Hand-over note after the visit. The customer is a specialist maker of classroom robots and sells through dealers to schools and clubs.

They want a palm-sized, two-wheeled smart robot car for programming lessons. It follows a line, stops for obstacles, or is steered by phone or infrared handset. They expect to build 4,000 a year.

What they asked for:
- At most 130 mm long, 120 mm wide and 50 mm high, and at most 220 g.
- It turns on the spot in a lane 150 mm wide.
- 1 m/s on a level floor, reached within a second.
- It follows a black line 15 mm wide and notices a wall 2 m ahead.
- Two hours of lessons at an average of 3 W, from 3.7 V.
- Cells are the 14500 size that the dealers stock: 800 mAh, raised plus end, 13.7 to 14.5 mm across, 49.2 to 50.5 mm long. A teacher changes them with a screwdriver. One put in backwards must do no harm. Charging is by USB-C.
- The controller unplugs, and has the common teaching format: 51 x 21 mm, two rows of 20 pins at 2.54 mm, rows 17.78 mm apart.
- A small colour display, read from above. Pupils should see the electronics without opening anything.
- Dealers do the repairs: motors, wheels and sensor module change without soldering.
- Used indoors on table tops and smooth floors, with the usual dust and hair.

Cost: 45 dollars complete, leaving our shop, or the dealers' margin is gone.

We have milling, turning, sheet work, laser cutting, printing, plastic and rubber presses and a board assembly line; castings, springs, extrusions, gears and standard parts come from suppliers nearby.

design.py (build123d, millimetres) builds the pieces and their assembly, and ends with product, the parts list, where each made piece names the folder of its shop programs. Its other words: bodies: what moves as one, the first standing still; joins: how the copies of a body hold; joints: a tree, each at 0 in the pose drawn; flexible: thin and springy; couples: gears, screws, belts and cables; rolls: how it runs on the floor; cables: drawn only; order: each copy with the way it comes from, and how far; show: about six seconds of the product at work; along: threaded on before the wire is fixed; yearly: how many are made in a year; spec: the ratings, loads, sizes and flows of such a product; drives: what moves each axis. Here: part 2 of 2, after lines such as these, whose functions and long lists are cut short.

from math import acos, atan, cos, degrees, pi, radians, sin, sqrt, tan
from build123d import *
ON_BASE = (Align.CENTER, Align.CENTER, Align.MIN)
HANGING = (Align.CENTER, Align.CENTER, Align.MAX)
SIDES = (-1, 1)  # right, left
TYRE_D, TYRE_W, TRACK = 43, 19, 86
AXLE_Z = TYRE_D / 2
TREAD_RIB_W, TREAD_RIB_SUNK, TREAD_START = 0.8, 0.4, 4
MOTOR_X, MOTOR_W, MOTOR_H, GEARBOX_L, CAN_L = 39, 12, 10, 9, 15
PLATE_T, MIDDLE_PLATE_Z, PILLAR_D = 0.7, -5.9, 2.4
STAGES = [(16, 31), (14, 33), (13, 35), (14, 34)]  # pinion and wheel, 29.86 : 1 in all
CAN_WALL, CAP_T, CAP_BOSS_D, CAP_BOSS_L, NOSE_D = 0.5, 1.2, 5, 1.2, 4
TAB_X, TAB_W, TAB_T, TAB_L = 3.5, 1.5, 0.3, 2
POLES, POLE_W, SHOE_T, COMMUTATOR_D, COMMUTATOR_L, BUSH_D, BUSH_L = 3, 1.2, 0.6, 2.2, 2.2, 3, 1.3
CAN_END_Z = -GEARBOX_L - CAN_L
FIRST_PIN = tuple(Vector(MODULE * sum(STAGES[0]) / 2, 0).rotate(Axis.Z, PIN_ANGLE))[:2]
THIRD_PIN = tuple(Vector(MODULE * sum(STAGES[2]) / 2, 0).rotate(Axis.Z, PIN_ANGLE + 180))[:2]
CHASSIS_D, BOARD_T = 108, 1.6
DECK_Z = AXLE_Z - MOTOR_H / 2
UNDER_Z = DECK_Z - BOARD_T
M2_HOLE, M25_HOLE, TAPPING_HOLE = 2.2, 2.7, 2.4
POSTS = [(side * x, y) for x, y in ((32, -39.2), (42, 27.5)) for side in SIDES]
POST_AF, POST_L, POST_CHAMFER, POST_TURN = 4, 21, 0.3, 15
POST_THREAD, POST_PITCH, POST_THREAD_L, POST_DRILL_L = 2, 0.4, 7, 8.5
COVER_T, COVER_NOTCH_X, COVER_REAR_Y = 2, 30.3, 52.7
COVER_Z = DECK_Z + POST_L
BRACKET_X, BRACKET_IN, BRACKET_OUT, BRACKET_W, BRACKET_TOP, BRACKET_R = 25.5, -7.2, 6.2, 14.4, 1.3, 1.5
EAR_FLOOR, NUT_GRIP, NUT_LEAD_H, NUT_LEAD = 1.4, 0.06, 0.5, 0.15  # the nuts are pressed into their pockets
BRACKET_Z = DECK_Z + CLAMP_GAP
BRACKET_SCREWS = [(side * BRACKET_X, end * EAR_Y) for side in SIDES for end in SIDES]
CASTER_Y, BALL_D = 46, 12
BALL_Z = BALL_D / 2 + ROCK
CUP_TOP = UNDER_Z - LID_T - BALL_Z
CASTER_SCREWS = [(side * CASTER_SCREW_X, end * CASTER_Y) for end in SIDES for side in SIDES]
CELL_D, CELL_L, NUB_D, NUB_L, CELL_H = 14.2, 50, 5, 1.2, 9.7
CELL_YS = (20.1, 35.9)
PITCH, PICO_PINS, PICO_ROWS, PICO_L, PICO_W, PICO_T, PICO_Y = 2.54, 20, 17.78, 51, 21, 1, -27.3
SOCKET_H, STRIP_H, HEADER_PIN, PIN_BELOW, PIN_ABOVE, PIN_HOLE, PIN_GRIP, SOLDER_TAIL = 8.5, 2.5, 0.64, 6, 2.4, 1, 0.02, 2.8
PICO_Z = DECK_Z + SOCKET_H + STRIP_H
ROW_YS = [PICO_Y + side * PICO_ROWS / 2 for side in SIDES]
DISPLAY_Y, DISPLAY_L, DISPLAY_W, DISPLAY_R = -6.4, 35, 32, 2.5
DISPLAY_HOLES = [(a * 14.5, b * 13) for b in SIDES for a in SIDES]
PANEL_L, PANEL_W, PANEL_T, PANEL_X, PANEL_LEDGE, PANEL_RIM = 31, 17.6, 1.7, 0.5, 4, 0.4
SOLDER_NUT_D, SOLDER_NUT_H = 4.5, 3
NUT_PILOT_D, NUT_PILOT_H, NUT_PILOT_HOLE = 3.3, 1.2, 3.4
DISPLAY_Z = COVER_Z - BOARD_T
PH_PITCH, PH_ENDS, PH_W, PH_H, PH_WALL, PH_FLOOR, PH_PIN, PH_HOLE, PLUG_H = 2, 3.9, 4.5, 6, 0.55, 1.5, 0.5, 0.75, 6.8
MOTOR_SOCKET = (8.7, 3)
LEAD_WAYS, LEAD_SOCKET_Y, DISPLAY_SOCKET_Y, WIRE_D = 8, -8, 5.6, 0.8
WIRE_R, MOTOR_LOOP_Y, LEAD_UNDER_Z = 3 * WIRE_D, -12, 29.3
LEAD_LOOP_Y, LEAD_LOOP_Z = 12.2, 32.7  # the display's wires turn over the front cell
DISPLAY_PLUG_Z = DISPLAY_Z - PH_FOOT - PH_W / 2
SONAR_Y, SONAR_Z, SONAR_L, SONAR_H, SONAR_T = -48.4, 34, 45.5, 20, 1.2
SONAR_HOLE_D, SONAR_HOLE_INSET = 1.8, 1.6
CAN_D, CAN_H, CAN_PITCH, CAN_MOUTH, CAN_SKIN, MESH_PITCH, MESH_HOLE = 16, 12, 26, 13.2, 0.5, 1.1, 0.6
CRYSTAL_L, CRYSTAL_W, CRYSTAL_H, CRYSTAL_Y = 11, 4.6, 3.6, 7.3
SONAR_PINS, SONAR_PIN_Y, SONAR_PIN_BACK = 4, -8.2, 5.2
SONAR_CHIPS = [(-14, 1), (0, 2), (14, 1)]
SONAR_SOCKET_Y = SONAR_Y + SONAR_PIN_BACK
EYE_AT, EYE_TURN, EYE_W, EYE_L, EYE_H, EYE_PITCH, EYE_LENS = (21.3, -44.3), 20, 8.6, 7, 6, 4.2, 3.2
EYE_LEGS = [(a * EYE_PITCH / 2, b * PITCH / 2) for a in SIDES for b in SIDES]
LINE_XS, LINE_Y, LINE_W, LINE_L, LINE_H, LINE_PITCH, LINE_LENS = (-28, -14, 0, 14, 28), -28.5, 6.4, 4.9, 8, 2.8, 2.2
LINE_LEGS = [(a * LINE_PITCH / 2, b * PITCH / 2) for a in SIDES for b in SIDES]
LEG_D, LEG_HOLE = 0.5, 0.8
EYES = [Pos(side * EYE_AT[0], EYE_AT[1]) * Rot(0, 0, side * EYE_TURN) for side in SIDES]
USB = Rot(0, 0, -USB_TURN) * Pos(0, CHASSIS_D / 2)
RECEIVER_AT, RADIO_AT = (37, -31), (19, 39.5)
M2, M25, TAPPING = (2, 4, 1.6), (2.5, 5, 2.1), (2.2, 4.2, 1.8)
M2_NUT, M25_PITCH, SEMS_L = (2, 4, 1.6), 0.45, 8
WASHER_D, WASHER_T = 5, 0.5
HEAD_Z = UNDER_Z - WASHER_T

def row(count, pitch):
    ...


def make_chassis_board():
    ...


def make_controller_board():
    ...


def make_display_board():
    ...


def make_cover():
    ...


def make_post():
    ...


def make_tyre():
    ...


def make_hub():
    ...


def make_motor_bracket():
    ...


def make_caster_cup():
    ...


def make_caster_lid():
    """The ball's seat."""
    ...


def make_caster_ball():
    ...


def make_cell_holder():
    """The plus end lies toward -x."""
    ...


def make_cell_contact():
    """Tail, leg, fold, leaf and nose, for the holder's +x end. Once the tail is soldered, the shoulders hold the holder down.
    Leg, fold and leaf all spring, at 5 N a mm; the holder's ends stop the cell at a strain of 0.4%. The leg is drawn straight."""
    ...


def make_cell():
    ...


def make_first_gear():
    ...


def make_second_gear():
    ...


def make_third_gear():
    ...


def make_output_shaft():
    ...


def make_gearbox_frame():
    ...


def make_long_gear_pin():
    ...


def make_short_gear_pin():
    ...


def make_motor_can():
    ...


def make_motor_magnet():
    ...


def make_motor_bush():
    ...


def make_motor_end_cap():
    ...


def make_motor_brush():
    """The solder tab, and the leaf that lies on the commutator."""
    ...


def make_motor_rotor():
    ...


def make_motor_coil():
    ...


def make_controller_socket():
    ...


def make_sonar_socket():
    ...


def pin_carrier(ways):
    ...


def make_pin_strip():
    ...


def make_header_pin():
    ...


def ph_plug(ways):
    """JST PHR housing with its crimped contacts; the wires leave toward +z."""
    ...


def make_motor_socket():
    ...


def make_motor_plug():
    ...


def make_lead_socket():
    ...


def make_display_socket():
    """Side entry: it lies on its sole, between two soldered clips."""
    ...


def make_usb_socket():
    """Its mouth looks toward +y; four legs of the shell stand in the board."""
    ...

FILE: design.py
def make_lead_plug():
    return ph_plug(LEAD_WAYS)


# ---------------------------------------------------------------- sensors and display panel

def make_obstacle_sensor():
    """Emitter and receiver side by side, looking toward -y."""
    with BuildPart() as sensor:
        Box(EYE_W, EYE_L, EYE_H, align=ON_BASE)
        chamfer(sensor.edges().filter_by(Axis.Y).group_by(Axis.Z)[-1].sort_by(Axis.X)[-1], 1)
        with Locations([Location((x, -EYE_L / 2, EYE_H / 2), (-90, 0, 0)) for x in row(2, EYE_PITCH)]):
            Cylinder(EYE_LENS / 2, 2, align=ON_BASE, mode=Mode.SUBTRACT)
            with Locations((0, 0, 2)):
                Sphere(EYE_LENS / 2 - 0.15)
        with Locations(EYE_LEGS):
            Cylinder(LEG_D / 2, SOLDER_TAIL, align=HANGING)
    return sensor.part


def make_line_sensor():
    """On its spacer, looking at the floor."""
    with BuildPart() as sensor:
        Box(LINE_W, LINE_L, LINE_H, align=HANGING)
        with Locations([(x, 0, -LINE_H) for x in row(2, LINE_PITCH)]):
            Cylinder(LINE_LENS / 2, 1.2, align=ON_BASE, mode=Mode.SUBTRACT)
            with Locations((0, 0, 1.2)):
                Sphere(LINE_LENS / 2 - 0.1)
        with Locations(LINE_LEGS):
            Cylinder(LEG_D / 2, SOLDER_TAIL, align=ON_BASE)
    return sensor.part


def make_infrared_receiver():
    """For the handset; it looks up through the clear cover."""
    with BuildPart() as receiver:
        Box(6.8, 3, 2, align=ON_BASE)
        with Locations((0, 0, 2)):
            Sphere(1.2)
    return receiver.part


def make_radio_module():
    """Its aerial lies at the +y end, beyond the screening can."""
    with BuildPart() as radio:
        Box(10, 16, 0.8, align=HANGING)
        with Locations((0, -2, 0)):
            Box(9, 11, 2.2, align=HANGING)
    return radio.part


def make_display_frame():
    """The backlight's tray."""
    with BuildPart() as frame:
        Box(PANEL_L, PANEL_W, PANEL_T - 0.3, align=ON_BASE)
        with Locations((0, 0, PANEL_T / 2)):
            Box(PANEL_L - 2 * PANEL_RIM, PANEL_W - 2 * PANEL_RIM, PANEL_T, align=ON_BASE, mode=Mode.SUBTRACT)
    return frame.part


def make_display_glass():
    """The cell; its driver chip lies on a ledge at one end."""
    end = PANEL_RIM - PANEL_L / 2
    with BuildPart() as glass:
        with Locations((0, 0, PANEL_T / 2)):
            Box(PANEL_L - 2 * PANEL_RIM, PANEL_W - 2 * PANEL_RIM, PANEL_T / 2, align=ON_BASE)
        with Locations((end + PANEL_LEDGE / 2, 0, PANEL_T)):
            Box(PANEL_LEDGE, PANEL_W, 0.4, align=HANGING, mode=Mode.SUBTRACT)
        with Locations((end + PANEL_LEDGE - 1.2, 0, PANEL_T - 0.4)):
            Box(1, PANEL_W - 4, 0.3, align=ON_BASE)
    return glass.part


def make_sonar_board():
    with BuildPart() as board:
        with BuildSketch():
            Rectangle(SONAR_L, SONAR_H)
            with GridLocations(SONAR_L - 2 * SONAR_HOLE_INSET, SONAR_H - 2 * SONAR_HOLE_INSET, 2, 2):
                Circle(SONAR_HOLE_D / 2, mode=Mode.SUBTRACT)
            with Locations([(x, SONAR_PIN_Y) for x in row(SONAR_PINS, PITCH)]):
                Circle(PIN_HOLE / 2, mode=Mode.SUBTRACT)
        extrude(amount=-SONAR_T)
    return board.part


def make_sonar_can():
    with BuildPart() as can:
        Cylinder(CAN_D / 2, CAN_H, align=ON_BASE)
        fillet(can.edges().filter_by(GeomType.CIRCLE), 0.6)
        with Locations((0, 0, 1.5)):
            Cylinder(CAN_D / 2 - CAN_SKIN, CAN_H - 1.5 - CAN_SKIN, align=ON_BASE, mode=Mode.SUBTRACT)
        with Locations((0, 0, CAN_H)):
            Cylinder(CAN_MOUTH / 2, 1, align=HANGING, mode=Mode.SUBTRACT)
    return can.part


def make_sonar_mesh():
    """The gauze on its black liner, and the piezo disc with its cone behind it, as one piece."""
    r, top = CAN_D / 2 - CAN_SKIN, CAN_H - CAN_SKIN
    with BuildPart() as mesh:
        with BuildSketch(Plane.XZ):
            Polygon((0, 1.5), (r, 1.5), (r, top), (0, top), (0, top - 0.3), (r - 0.4, top - 0.3), (r - 0.4, 2.5),
                    (4.5, 2.5), (4.5, 4), (0.8, 4), (3.5, 7), (3.2, 7), (0, 4.3), align=None)
        revolve(axis=Axis.Z)
        # Warp and weft
        for layer in range(2):
            with BuildSketch(Plane.XY.offset(top - 0.15 * layer).rotated((0, 0, 90 * layer))):
                with GridLocations(MESH_PITCH, 0, int(CAN_MOUTH / MESH_PITCH), 1):
                    Rectangle(MESH_HOLE, CAN_D)
                Circle(CAN_MOUTH / 2, mode=Mode.INTERSECT)
            extrude(amount=-0.15, mode=Mode.SUBTRACT)
    return mesh.part


def make_sonar_crystal():
    with BuildPart() as crystal:
        with BuildSketch():
            SlotOverall(CRYSTAL_L, CRYSTAL_W)
        extrude(amount=0.5)
        with BuildSketch():
            SlotOverall(CRYSTAL_L - 0.9, CRYSTAL_W - 0.9)
        extrude(amount=CRYSTAL_H)
        fillet(crystal.faces().sort_by(Axis.Z)[-1].edges(), 0.4)
    return crystal.part


def make_sonar_chip():
    """SO-14."""
    with BuildPart() as chip:
        Box(8.7, 3.9, 1.6, align=HANGING)
        with GridLocations(1.27, 4.9, 7, 2):
            Box(0.4, 1.1, 0.6, align=HANGING)
    return chip.part


def make_sonar_header():
    return pin_carrier(SONAR_PINS)


def make_sonar_pin():
    """Through the board, then bent down into the socket."""
    with BuildPart() as pin:
        with Locations((0, 0, -SONAR_PIN_BACK - HEADER_PIN / 2)):
            Box(HEADER_PIN, HEADER_PIN, SONAR_PIN_BACK + 1.3, align=ON_BASE)
        with Locations((0, 0, -SONAR_PIN_BACK)):
            Box(HEADER_PIN, PIN_BELOW, HEADER_PIN, align=(Align.CENTER, Align.MAX, Align.CENTER))
    return pin.part


# ---------------------------------------------------------------- screws and nuts

def pan_screw(size, length, point=0.24):
    d, head_d, head_h = size
    with BuildPart() as screw:
        with BuildSketch(Plane.XZ):
            with BuildLine():
                Polyline((0.3 * head_d, head_h), (0, head_h), (0, -length), (max(d / 2 - point, 0.2), -length), (d / 2, point - length), (d / 2, 0),
                         (head_d / 2, 0), (head_d / 2, 0.45 * head_h))
                TangentArc((head_d / 2, 0.45 * head_h), (0.3 * head_d, head_h), tangent=(0, 1))
            make_face()
        revolve(axis=Axis.Z)
        # Cross recess
        with BuildSketch(Plane.XZ, Plane.YZ):
            Polygon((-0.29 * head_d, head_h), (-0.08 * head_d, 0.25 * head_h), (0.08 * head_d, 0.25 * head_h), (0.29 * head_d, head_h), align=None)
        extrude(amount=0.07 * head_d, both=True, mode=Mode.SUBTRACT)
    return screw.part


def hex_nut(size):
    d, flats, high = size
    with BuildPart() as nut:
        Cylinder(flats * 0.58, high, align=ON_BASE)
        chamfer(nut.edges().filter_by(GeomType.CIRCLE), 0.25)
        with BuildSketch():
            RegularPolygon(flats / 2, 6, major_radius=False)
            Circle(d / 2, mode=Mode.SUBTRACT)
        extrude(amount=high, mode=Mode.INTERSECT)
    return nut.part


def make_spring_washer():
    with BuildPart() as washer:
        Cylinder(WASHER_D / 2, WASHER_T, align=ON_BASE)
        Hole(M2_HOLE / 2)
    return washer.part


def make_post_screw():
    return pan_screw(M2, 6)


def make_bracket_screw():
    return pan_screw(M2, SEMS_L)


def make_display_screw():
    return pan_screw(M25, 6, 0.3)


def make_caster_screw():
    return pan_screw(TAPPING, 9.5, 1.76)


def make_bracket_nut():
    return hex_nut(M2_NUT)


def make_display_nut():
    """Brass solder nut; its pilot stands in the board."""
    with BuildPart() as nut:
        Cylinder(SOLDER_NUT_D / 2, SOLDER_NUT_H, align=HANGING)
        Cylinder(NUT_PILOT_D / 2, NUT_PILOT_H, align=ON_BASE)
        ends = nut.edges().filter_by(GeomType.CIRCLE).sort_by(Axis.Z)
        chamfer([ends[0], ends[-1]], 0.2)
        Hole(M25[0] / 2)
    return nut.part


# ---------------------------------------------------------------- places

DRIVES = [Plane((side * MOTOR_X, 0, AXLE_Z), x_dir=(0, side, 0), z_dir=(side, 0, 0)).location for side in SIDES]
WHEELS = [drive * Pos(0, 0, TRACK / 2 - MOTOR_X) for drive in DRIVES]
CASTERS = [Pos(0, end * CASTER_Y, BALL_Z) for end in SIDES]
HOLDERS = [Pos(0, y, DECK_Z) for y in CELL_YS]
MOTOR_SOCKETS = [Pos(side * MOTOR_SOCKET[0], MOTOR_SOCKET[1], DECK_Z) * Rot(0, 0, side * 90) for side in SIDES]
LEAD_SOCKET = Pos(0, LEAD_SOCKET_Y, DECK_Z)
DISPLAY = Pos(0, DISPLAY_Y, DISPLAY_Z)
DISPLAY_SOCKET = Pos(0, DISPLAY_SOCKET_Y - PH_H, DISPLAY_PLUG_Z) * Rot(-90, 0, 0) * Rot(0, 0, 180)
SONAR = Pos(0, SONAR_Y, SONAR_Z) * Rot(90, 0, 0)
PLUGGED, HALF_TURN, UPSIDE_DOWN = Pos(0, 0, PH_FLOOR), [Rot(0, 0, 0), Rot(0, 0, 180)], Rot(180, 0, 0)


def copies(piece, places):
    return [place * piece for place in places]


if __name__ == "__main__":
    assembly = Compound(children=[
        Pos(0, 0, UNDER_Z) * make_chassis_board(),  # Chassis board-1
        *copies(make_controller_socket(), [Pos(0, y, DECK_Z) for y in ROW_YS]),  # Controller socket
        Pos(0, SONAR_SOCKET_Y, DECK_Z) * make_sonar_socket(),  # Sonar socket-1
        LEAD_SOCKET * make_lead_socket(),  # Lead socket-1
        Pos(0, 0, DECK_Z) * USB * make_usb_socket(),  # USB socket-1
        *copies(make_motor_socket(), MOTOR_SOCKETS),  # Motor socket
        *copies(make_obstacle_sensor(), [Pos(0, 0, DECK_Z) * eye for eye in EYES]),  # Obstacle sensor
        *copies(make_line_sensor(), [Pos(x, LINE_Y, UNDER_Z) for x in LINE_XS]),  # Line sensor
        Pos(*RECEIVER_AT, DECK_Z) * make_infrared_receiver(),  # Infrared receiver-1
        Pos(*RADIO_AT, UNDER_Z) * make_radio_module(),  # Radio module-1
        *copies(make_cell_holder(), HOLDERS),  # Cell holder
        *copies(make_cell_contact(), [holder * turn for holder in HOLDERS for turn in HALF_TURN]),  # Cell contact
        *copies(make_cell(), [holder * Pos(0, 0, CELL_H) * Rot(0, -90, 0) for holder in HOLDERS]),  # Cell
        *copies(make_caster_cup(), CASTERS),  # Caster cup
        *copies(make_caster_ball(), CASTERS),  # Caster ball
        *copies(make_caster_lid(), [caster * Pos(0, 0, CUP_TOP) for caster in CASTERS]),  # Caster lid
        *copies(make_caster_screw(), [Pos(x, y, DECK_Z) for x, y in CASTER_SCREWS]),  # Caster screw
        *copies(make_motor_can(), DRIVES),  # Motor can
        *copies(make_motor_magnet(), [drive * turn for drive in DRIVES for turn in HALF_TURN]),  # Motor magnet
        *copies(make_motor_bush(), [drive * Pos(0, 0, z - BUSH_L) for drive in DRIVES for z in (PLATE_T - GEARBOX_L, CAN_END_Z + CAP_T)]),  # Motor bush
        *copies(make_motor_end_cap(), DRIVES),  # Motor end cap
        *copies(make_motor_brush(), [drive * turn for drive in DRIVES for turn in HALF_TURN]),  # Motor brush
        *copies(make_motor_rotor(), DRIVES),  # Motor rotor
        *copies(make_motor_coil(), [drive * Rot(0, 0, 360 * k / POLES) for drive in DRIVES for k in range(POLES)]),  # Motor coil
        *copies(make_gearbox_frame(), DRIVES),  # Gearbox frame
        *copies(make_long_gear_pin(), [drive * Pos(FIRST_PIN) for drive in DRIVES]),  # Long gear pin
        *copies(make_short_gear_pin(), [drive * Pos(THIRD_PIN) for drive in DRIVES]),  # Short gear pin
        *copies(make_first_gear(), [drive * Pos(FIRST_PIN) for drive in DRIVES]),  # First gear
        *copies(make_second_gear(), DRIVES),  # Second gear
        *copies(make_third_gear(), [drive * Pos(THIRD_PIN) for drive in DRIVES]),  # Third gear
        *copies(make_output_shaft(), DRIVES),  # Output shaft
        *copies(make_motor_bracket(), [Pos(side * BRACKET_X, 0, BRACKET_Z) * Rot(0, 0, 90 - side * 90) for side in SIDES]),  # Motor bracket
        *copies(make_bracket_nut(), [Pos(x, y, BRACKET_Z + EAR_FLOOR) for x, y in BRACKET_SCREWS]),  # Bracket nut
        *copies(make_bracket_screw(), [Pos(x, y, HEAD_Z) * UPSIDE_DOWN for x, y in BRACKET_SCREWS + POSTS]),  # Bracket screw
        *copies(make_spring_washer(), [Pos(x, y, HEAD_Z) for x, y in BRACKET_SCREWS + POSTS]),  # Spring washer
        *copies(make_motor_plug(), [socket * PLUGGED for socket in MOTOR_SOCKETS]),  # Motor plug
        *copies(make_hub(), WHEELS),  # Hub
        *copies(make_tyre(), [wheel * Rot(0, 0, TREAD_START) for wheel in WHEELS]),  # Tyre
        *copies(make_post(), [Pos(x, y, DECK_Z) * Rot(0, 0, POST_TURN) for x, y in POSTS]),  # Post
        *copies(make_post_screw(), [Pos(x, y, COVER_Z + COVER_T) for x, y in POSTS]),  # Post screw
        Pos(0, PICO_Y, PICO_Z) * make_controller_board(),  # Controller board-1
        *copies(make_pin_strip(), [Pos(0, y, DECK_Z + SOCKET_H) for y in ROW_YS]),  # Pin strip
        *copies(make_header_pin(), [Pos(x, y, DECK_Z + SOCKET_H) for y in ROW_YS for x in row(PICO_PINS, PITCH)]),  # Header pin
        SONAR * make_sonar_board(),  # Sonar board-1
        *copies(make_sonar_can(), [SONAR * Pos(x, 0) for x in row(2, CAN_PITCH)]),  # Sonar can
        *copies(make_sonar_mesh(), [SONAR * Pos(x, 0) for x in row(2, CAN_PITCH)]),  # Sonar mesh
        SONAR * Pos(0, CRYSTAL_Y) * make_sonar_crystal(),  # Sonar crystal-1
        *copies(make_sonar_chip(), [SONAR * Pos(x, y, -SONAR_T) * Rot(0, 0, 90) for x, y in SONAR_CHIPS]),  # Sonar chip
        SONAR * Pos(0, SONAR_PIN_Y, -SONAR_T - STRIP_H) * make_sonar_header(),  # Sonar header-1
        *copies(make_sonar_pin(), [SONAR * Pos(x, SONAR_PIN_Y) for x in row(SONAR_PINS, PITCH)]),  # Sonar pin
        Pos(0, 0, COVER_Z) * make_cover(),  # Cover-1
        DISPLAY * make_display_board(),  # Display board-1
        DISPLAY * Pos(PANEL_X, 0, BOARD_T) * make_display_frame(),  # Display frame-1
        DISPLAY * Pos(PANEL_X, 0, BOARD_T) * make_display_glass(),  # Display glass-1
        DISPLAY_SOCKET * make_display_socket(),  # Display socket-1
        *copies(make_lead_plug(), [LEAD_SOCKET * PLUGGED, DISPLAY_SOCKET * PLUGGED]),  # Lead plug
        *copies(make_display_screw(), [DISPLAY * Pos(x, y, BOARD_T + COVER_T) for x, y in DISPLAY_HOLES]),  # Display screw
        *copies(make_display_nut(), [DISPLAY * Pos(x, y) for x, y in DISPLAY_HOLES]),  # Display nut
    ])

GEARMOTOR = "N20 gearmotor 6 V 600 rpm 0.55 A with 30:1 spur gearbox"
SONAR_MODULE = "HC-SR04 ultrasonic ranging module 3.3 to 5 V 15 mA"
PANEL = "1.14 inch IPS display panel 240 x 135 ST7789 3.3 V 20 mA"
HEADER = "pin header 1 x 20, 2.54 mm"
SEMS = "SEMS pan head screw M2x8 with captive wave washer"  # all that are driven from below: brackets and posts
HANDS = ("right", "left")
GEARS = ["Motor rotor", "First gear", "Second gear", "Third gear", "Output shaft"]
GEAR_AXES = [(0, 0), FIRST_PIN, (0, 0), THIRD_PIN, (0, 0)]
SHAFTS = ["rotor", "first gear", "second gear", "third gear", "wheel"]


def bought(name, finish, material, grams):
    return {"bought": name, "finish": finish, "material": material, "grams": grams}


def named(piece, count, unit=0):
    """The copies of a piece that belong to one unit."""
    return [f"{piece}-{unit * count + k + 1}" for k in range(count)]


def gearmotor(unit):
    counts = {"Motor can": 1, "Motor magnet": 2, "Motor bush": 2, "Motor end cap": 1, "Motor brush": 2, "Motor coil": POLES,
              "Gearbox frame": 1, "Long gear pin": 1, "Short gear pin": 1, **dict.fromkeys(GEARS, 1)}
    return [copy for piece, count in counts.items() for copy in named(piece, count, unit)]


def sems(k):
    return {"put": [f"Bracket screw-{k + 1}", f"Spring washer-{k + 1}"], "from": DOWN, "travel": 15}


def spot(place, *offset):
    return [round(v, 2) for v in (place * Pos(*offset)).position]


def wire(*way):
    return {"d": WIRE_D, "finish": "white plastic", "through": [["chassis", list(at), list(heading)] for at, heading in way]}


def motor_wire(unit, pole):
    """From the plug forward, round a service loop and back down to the motor's tab: 36 and 48 mm, so that the plug lifts 20 mm."""
    side, z = SIDES[unit], DECK_Z + PH_FLOOR + PLUG_H
    x, y, rise = side * MOTOR_SOCKET[0], MOTOR_SOCKET[1] + pole * PH_PITCH / 2, WIRE_R + (pole + 1) * PH_PITCH / 2
    tab_x, tab_y, top = side * (MOTOR_X + CAN_END_Z - TAB_L + 0.6), pole * TAB_X, z + rise
    return wire(((x, y, z), UP), ((x, y - rise, top), FRONT), ((x, MOTOR_LOOP_Y, top), FRONT),
                (((x + tab_x) / 2, MOTOR_LOOP_Y - abs(tab_x - x) / 2, top), (side, 0, 0)), ((tab_x, MOTOR_LOOP_Y, top), REAR),
                ((tab_x, tab_y - WIRE_R, top), REAR), ((tab_x, tab_y, top - WIRE_R), DOWN), ((tab_x, tab_y, AXLE_Z + TAB_W / 2), DOWN))


def display_wire(x):
    """Out of the display's plug, round over the cell holder, back under the plug, and through a loop down into the chassis:
    the cover lifts 25 mm with it plugged in."""
    y, z, r = DISPLAY_SOCKET_Y - PH_H + PH_FLOOR + PLUG_H, DISPLAY_PLUG_Z, WIRE_R
    end, turn = DECK_Z + PH_FLOOR + PLUG_H, LEAD_SOCKET_Y - 2 * r
    return wire(((x, y, z), REAR), ((x, LEAD_LOOP_Y, LEAD_LOOP_Z + r), REAR), ((x, LEAD_LOOP_Y + r, LEAD_LOOP_Z), DOWN), ((x, LEAD_LOOP_Y, LEAD_LOOP_Z - r), FRONT),
                ((x, y, LEAD_UNDER_Z), FRONT), ((x, DISPLAY_SOCKET_Y - PH_H, LEAD_UNDER_Z), FRONT), ((x, LEAD_SOCKET_Y, z), FRONT), ((x, turn, z), FRONT),
                ((x, turn - r, z - r), DOWN), ((x, turn, z - 2 * r), REAR), ((x, LEAD_SOCKET_Y - r, z - 2 * r), REAR),
                ((x, LEAD_SOCKET_Y, z - 3 * r), DOWN), ((x, LEAD_SOCKET_Y, end), DOWN))


UP, DOWN, FRONT, REAR = [0, 0, 1], [0, 0, -1], [0, -1, 0], [0, 1, 0]
ON_CHASSIS = [*named("Controller socket", 2), "Sonar socket-1", "Lead socket-1", *named("Motor socket", 2), *named("Obstacle sensor", 2),
              "USB socket-1", "Infrared receiver-1"]
SONAR_PARTS = ["Sonar board-1", *named("Sonar can", 2), *named("Sonar mesh", 2), "Sonar crystal-1", *named("Sonar chip", 3), "Sonar header-1", *named("Sonar pin", SONAR_PINS)]

product = {
    "name": "Two-wheeled smart robot car",
    "yearly": 4000,
    "pieces": {
        "Chassis board": {"folder": "chassis_board", "material": "FR4", "finish": "#123f7c plastic"},
        "Controller board": {"folder": "controller_board", "material": "FR4", "finish": "#1c2c6b plastic"},
        "Display board": {"folder": "display_board", "material": "FR4", "finish": "#1d4683 plastic"},
        "Cover": {"folder": "cover", "material": "acrylic", "finish": "clear"},
        "Post": {"folder": "post", "material": "brass C360", "finish": "brass", "threads": [
            {"male": False, "d": POST_THREAD, "pitch": POST_PITCH, "from": [0, 0, z], "to": [0, 0, z + way * POST_THREAD_L]} for z, way in ((0, 1), (POST_L, -1))]},
        "Tyre": {"folder": "tyre", "material": "rubber NR", "finish": "black rubber"},
        "Hub": {"folder": "hub", "material": "PA6", "finish": "white plastic"},
        "Motor bracket": {"folder": "motor_bracket", "material": "PA6", "finish": "white plastic"},
        "Caster cup": {"folder": "caster_cup", "material": "acetal (POM)", "finish": "white plastic"},
        "Caster lid": {"folder": "caster_lid", "material": "acetal (POM)", "finish": "white plastic"},
        "Cell holder": {"folder": "cell_holder", "material": "PA6", "finish": "black plastic"},
        "Cell contact": {"folder": "cell_contact", "material": "spring steel", "finish": "nickel", "flexible": True},
        "Caster ball": {"bought": "BALL 12"},
        "Cell": bought("14500 lithium-ion cell 3.7 V 800 mAh", "#5b84e8 plastic", "steel", 19.5),
        "Motor can": bought(GEARMOTOR, "zinc steel", "steel", 2.3),
        "Motor magnet": bought(GEARMOTOR, "dark grey plastic", "ferrite", 0.5),
        "Motor bush": bought(GEARMOTOR, "bronze", "sintered bronze", 0.06),
        "Motor end cap": bought(GEARMOTOR, "black plastic", "PA6", 0.2),
        "Motor brush": bought(GEARMOTOR, "nickel", "phosphor bronze", 0.03),
        "Motor rotor": bought(GEARMOTOR, "steel", "steel", 1.4),
        "Motor coil": bought(GEARMOTOR, "copper", "copper", 0.25),
        "Gearbox frame": bought(GEARMOTOR, "brass", "brass", 2.4),
        "Long gear pin": bought(GEARMOTOR, "steel", "steel", 0.06),
        "Short gear pin": bought(GEARMOTOR, "steel", "steel", 0.04),
        "First gear": bought(GEARMOTOR, "brass", "brass", 0.2),
        "Second gear": bought(GEARMOTOR, "steel", "steel", 0.15),
        "Third gear": bought(GEARMOTOR, "steel", "steel", 0.16),
        "Output shaft": bought(GEARMOTOR, "steel", "steel", 0.75),
        "Controller socket": bought("socket strip 1 x 20, 2.54 mm, 8.5 mm high, 3 A", "black plastic", "PBT", 1.7),
        "Sonar socket": bought("socket strip 1 x 4, 2.54 mm, 8.5 mm high, 3 A", "black plastic", "PBT", 0.35),
        "Pin strip": bought(HEADER, "#d2bb3a plastic", "PBT", 0.4),
        "Header pin": bought(HEADER, "tin", "brass", 0.04),
        "Motor socket": bought("JST PH header B2B-PH-K, 2 A", "#e6dcc4 plastic", "PA66", 0.15),
        "Motor plug": bought("JST PH plug PHR-2, 2 A", "#e6dcc4 plastic", "PA66", 0.12),
        "Lead socket": bought("JST PH header B8B-PH-K, 2 A", "#e6dcc4 plastic", "PA66", 0.5),
        "Display socket": bought("JST PH header S8B-PH-SM4-TB, 2 A", "#e6dcc4 plastic", "PA66", 0.6),
        "Lead plug": bought("JST PH plug PHR-8, 2 A", "white plastic", "PA66", 0.45),
        "Obstacle sensor": bought("ST188 reflective infrared sensor 20 mA", "black plastic", "PC", 0.5),
        "Line sensor": bought("ITR20001/T reflective infrared sensor 20 mA on spacer", "black plastic", "PC", 0.4),
        "USB socket": bought("USB-C socket, 16 contacts, 3 A", "nickel", "steel", 0.6),
        "Infrared receiver": bought("surface-mount infrared receiver 38 kHz 3.3 V 1 mA", "black plastic", "epoxy", 0.1),
        "Radio module": bought("Bluetooth Low Energy module 16 x 10 x 2.2 mm 3.3 V 10 mA", "black plastic", "FR4", 0.6),
        "Display frame": bought(PANEL, "white plastic", "PC", 0.7),
        "Display glass": bought(PANEL, "#0b0b0d plastic", "glass", 1.1),
        "Sonar board": bought(SONAR_MODULE, "#24508c plastic", "FR4", 2.3),
        "Sonar can": bought(SONAR_MODULE, "aluminium", "aluminium", 1.4),
        "Sonar mesh": bought(SONAR_MODULE, "black plastic", "ABS", 0.9),
        "Sonar crystal": bought(SONAR_MODULE, "nickel", "steel", 0.5),
        "Sonar chip": bought(SONAR_MODULE, "black plastic", "epoxy", 0.13),
        "Sonar header": bought(SONAR_MODULE, "black plastic", "PBT", 0.08),
        "Sonar pin": bought(SONAR_MODULE, "tin", "brass", 0.04),
        "Post screw": {"bought": "ISO7045 M2x6", "finish": "nickel"},
        "Bracket screw": {**bought(SEMS, "nickel", "steel", 0.3), "threads": [
            {"male": True, "d": M2[0], "pitch": POST_PITCH, "from": [0, 0, 0], "to": [0, 0, -SEMS_L]}]},
        "Display screw": {"bought": "ISO7045 M2.5x6", "finish": "nickel"},
        "Caster screw": {"bought": "TAPPING 2.2x9.5", "finish": "nickel"},
        "Spring washer": bought(SEMS, "nickel", "spring steel", 0.04),
        "Bracket nut": {"bought": "ISO4032 M2", "finish": "nickel"},
        "Display nut": {**bought("surface-mount solder nut M2.5 x 3", "brass", "brass", 0.32), "threads": [
            {"male": False, "d": M25[0], "pitch": M25_PITCH, "from": [0, 0, NUT_PILOT_H], "to": [0, 0, -SOLDER_NUT_H]}]}},
    "bodies": {
        "chassis": ["Chassis board-1"],
        **{f"{hand} wheel": [f"Output shaft-{k + 1}", f"Hub-{k + 1}", f"Tyre-{k + 1}"] for k, hand in enumerate(HANDS)},
        **{f"{hand} rotor": [f"Motor rotor-{k + 1}", *named("Motor coil", POLES, k)] for k, hand in enumerate(HANDS)},
        **{f"{hand} {shaft}": [f"{gear}-{k + 1}"] for k, hand in enumerate(HANDS) for shaft, gear in zip(SHAFTS[1:4], GEARS[1:4])},
        "front ball": ["Caster ball-1"], "rear ball": ["Caster ball-2"]},
    "joins": [
        *[[copy, "Chassis board-1", "solder"] for copy in ON_CHASSIS + ["Radio module-1"] + named("Line sensor", 5) + named("Cell contact", 4)],
        *[[f"{a}-{k}", f"{b}-{k}", how] for k in (1, 2) for a, b, how in (
            ("Hub", "Output shaft", "press"), ("Cell", "Cell holder", "snap"),
            ("Tyre", "Hub", "press"))],  # stretched over the rim by hand
        *[[pin, "Controller board-1", "solder"] for pin in named("Header pin", 2 * PICO_PINS)],
        *[[copy, "Display board-1", "solder"] for copy in ["Display socket-1", *named("Display nut", 4)]],
        *[[nut, f"Motor bracket-{k + 1}", "press"] for k in range(2) for nut in named("Bracket nut", 2, k)],
        # The panel is held by double-sided tape, and its flexible tail is folded under it and soldered
        ["Display glass-1", "Display frame-1", "glue"], ["Display frame-1", "Display board-1", "glue"],
        # Pins and plugs are held by their spring contacts, and pull out by hand
        *[[pin, f"Controller socket-{k + 1}", "press"] for k in range(2) for pin in named("Header pin", PICO_PINS, k)],
        *[[pin, "Sonar socket-1", "press"] for pin in named("Sonar pin", SONAR_PINS)],
        *[[f"Motor plug-{k}", f"Motor socket-{k}", "press"] for k in (1, 2)],
        ["Lead plug-1", "Lead socket-1", "press"], ["Lead plug-2", "Display socket-1", "press"]],
    "joints": [
        *[{"name": f"{hand} {shaft}", "type": "hinge", "on": "chassis", "moves": f"{hand} {shaft}", "at": spot(drive, *at, 0), "axis": [1, 0, 0]}
          for hand, drive in zip(HANDS, DRIVES) for shaft, at in zip(SHAFTS[::-1], GEAR_AXES[::-1])],
        # The balls turn without end, every way
        *[{"name": f"{end} caster", "type": "ball", "on": "chassis", "moves": f"{end} ball", "at": spot(caster, 0, 0, 0), "axis": [1, 0, 0], "range": [-180, 180]}
          for end, caster in zip(("front", "rear"), CASTERS)]],
    "couples": [
        {"follows": f"{hand} {SHAFTS[s]}", "drive": f"{hand} {SHAFTS[s + 1]}", "ratio": -STAGES[s][1] / STAGES[s][0], "between": [f"{GEARS[s]}-{k + 1}", f"{GEARS[s + 1]}-{k + 1}"]}
        for k, hand in enumerate(HANDS) for s in (3, 2, 1, 0)],
    # On the 5 V rail: 500 rpm free, 37 mN m at stall
    "drives": [{"joint": f"{hand} wheel", "by": [f"Motor can-{k + 1}", f"Motor rotor-{k + 1}"], "rated": 0.01, "peak": 0.037, "speed": 3000} for k, hand in enumerate(HANDS)],
    "rolls": {"along": [0, -1, 0], "wheels": [["right wheel", "Tyre-1"], ["left wheel", "Tyre-2"],
                                               ["front caster.turn", "Caster ball-1"], ["rear caster.turn", "Caster ball-2"]]},

    # Rails, all on the chassis board:
    #   cells   3.7 V: two 14500, each with its own 2 A resettable fuse, DW01A protector (5 A) and ideal diode, so that neither can feed the other.
    #           With 0.15 ohm in cells and path, at 3.3 V, they give 1.3 A each at stall, and 2.4 A each for the moment of a reversal at speed
    #   USB-C   5 V, 2 A: charges each cell by its own TP4056, with a thermistor, and runs the robot meanwhile
    #   5 V     1.35 A at stall, 2.1 A in a reversal: from either, through the slide switch's transistors and a TPS61089 boost converter (6.9 A switch, 9 A coil);
    #           feeds bridge, lamps and buzzer
    #   VSYS    4.9 V, 0.25 A: through a diode from the 5 V rail, or from the controller's own USB; feeds controller and display
    #   3.3 V   0.2 A: AP2112K on VSYS; feeds the sensors, the radio and the bridge's logic
    # Motors: TB6612FNG, 1.2 A a channel (0.46 A at stall), each by a two-wire lead with a PH plug; a shunt shows the controller a stall. There are no brakes or encoders.
    # Display: eight-wire lead with PH plugs. Controller, ultrasonic module: pin sockets. Infrared sensors: soldered to the board.
    # The slide switch cuts the drives with everything else; the controller's USB keeps only VSYS and 3.3 V alive.
    "cables": [*[motor_wire(unit, pole) for unit in range(2) for pole in SIDES], *[display_wire(x) for x in row(LEAD_WAYS, PH_PITCH)]],
    "order": [
        {"put": ["Chassis board-1"]},
        {"put": ON_CHASSIS, "from": UP, "travel": 15},
        {"put": ["Radio module-1", *named("Line sensor", 5)], "from": DOWN, "travel": 15},
        *[{"put": [holder], "from": UP, "travel": 20} for holder in named("Cell holder", 2)],
        {"put": named("Cell contact", 4), "from": UP, "travel": 25},
        *[step for k in range(2) for step in (
            {"group": f"caster {k + 1}", "steps": [
                {"put": [f"Caster cup-{k + 1}"]}, {"put": [f"Caster ball-{k + 1}"], "from": UP, "travel": 20}, {"put": [f"Caster lid-{k + 1}"], "from": UP, "travel": 10}]},
            {"put": [f"@caster {k + 1}"], "from": DOWN, "travel": 20},
            {"put": named("Caster screw", 2, k), "from": UP, "travel": 20})],
        *[step for k, hand in enumerate(HANDS) for step in (
            {"group": f"{hand} drive", "steps": [
                {"put": [f"Motor bracket-{k + 1}"]}, {"put": named("Bracket nut", 2, k), "from": UP, "travel": 15}, {"put": gearmotor(k), "from": DOWN, "travel": 15}]},
            {"put": [f"@{hand} drive"], "from": UP, "travel": 25},
            *[sems(2 * k + end) for end in range(2)])],
        {"put": [*named("Motor plug", 2), "Lead plug-1"], "from": UP, "travel": 15},
        *[step for k, hand in enumerate(HANDS) for step in (
            {"group": f"{hand} wheel", "steps": [{"put": [f"Hub-{k + 1}"]}, {"put": [f"Tyre-{k + 1}"], "from": [SIDES[k], 0, 0], "travel": 25}]},
            {"put": [f"@{hand} wheel"], "from": [SIDES[k], 0, 0], "travel": 30})],
        *[step for k in range(len(POSTS)) for step in ({"put": [f"Post-{k + 1}"], "from": UP, "travel": 25}, sems(len(BRACKET_SCREWS) + k))],
        {"group": "controller", "steps": [
            {"put": ["Controller board-1"]},
            *[{"put": [f"Pin strip-{k + 1}", *named("Header pin", PICO_PINS, k)], "from": DOWN, "travel": 10} for k in range(2)]]},
        {"put": ["@controller"], "from": UP, "travel": 25},
        {"put": SONAR_PARTS, "from": UP, "travel": 25},
        {"put": named("Cell", 2), "from": UP, "travel": 25},
        {"group": "cover", "steps": [
            {"put": ["Display board-1"]},
            {"put": ["Display socket-1", *named("Display nut", 4)], "from": DOWN, "travel": 10},
            {"put": ["Display frame-1", "Display glass-1"], "from": UP, "travel": 10},
            {"put": ["Cover-1"], "from": UP, "travel": 10},
            {"put": named("Display screw", 4), "from": UP, "travel": 15},
            {"put": ["Lead plug-2"], "from": [0, 1, 0], "travel": 12}]},
        {"put": ["@cover"], "from": UP, "travel": 25},
        {"put": named("Post screw", 4), "from": UP, "travel": 15}],
    "show": [
        {"move": {"roll": 220}, "seconds": 2},
        {"light": True, "seconds": 0.5},
        {"move": {"roll": -60}, "seconds": 2.5},
        {"move": {"roll": 0}, "seconds": 1}],
    "spec": {"grams": 190, "volts": 3.7, "watts": 3, "run_hours": 2}}
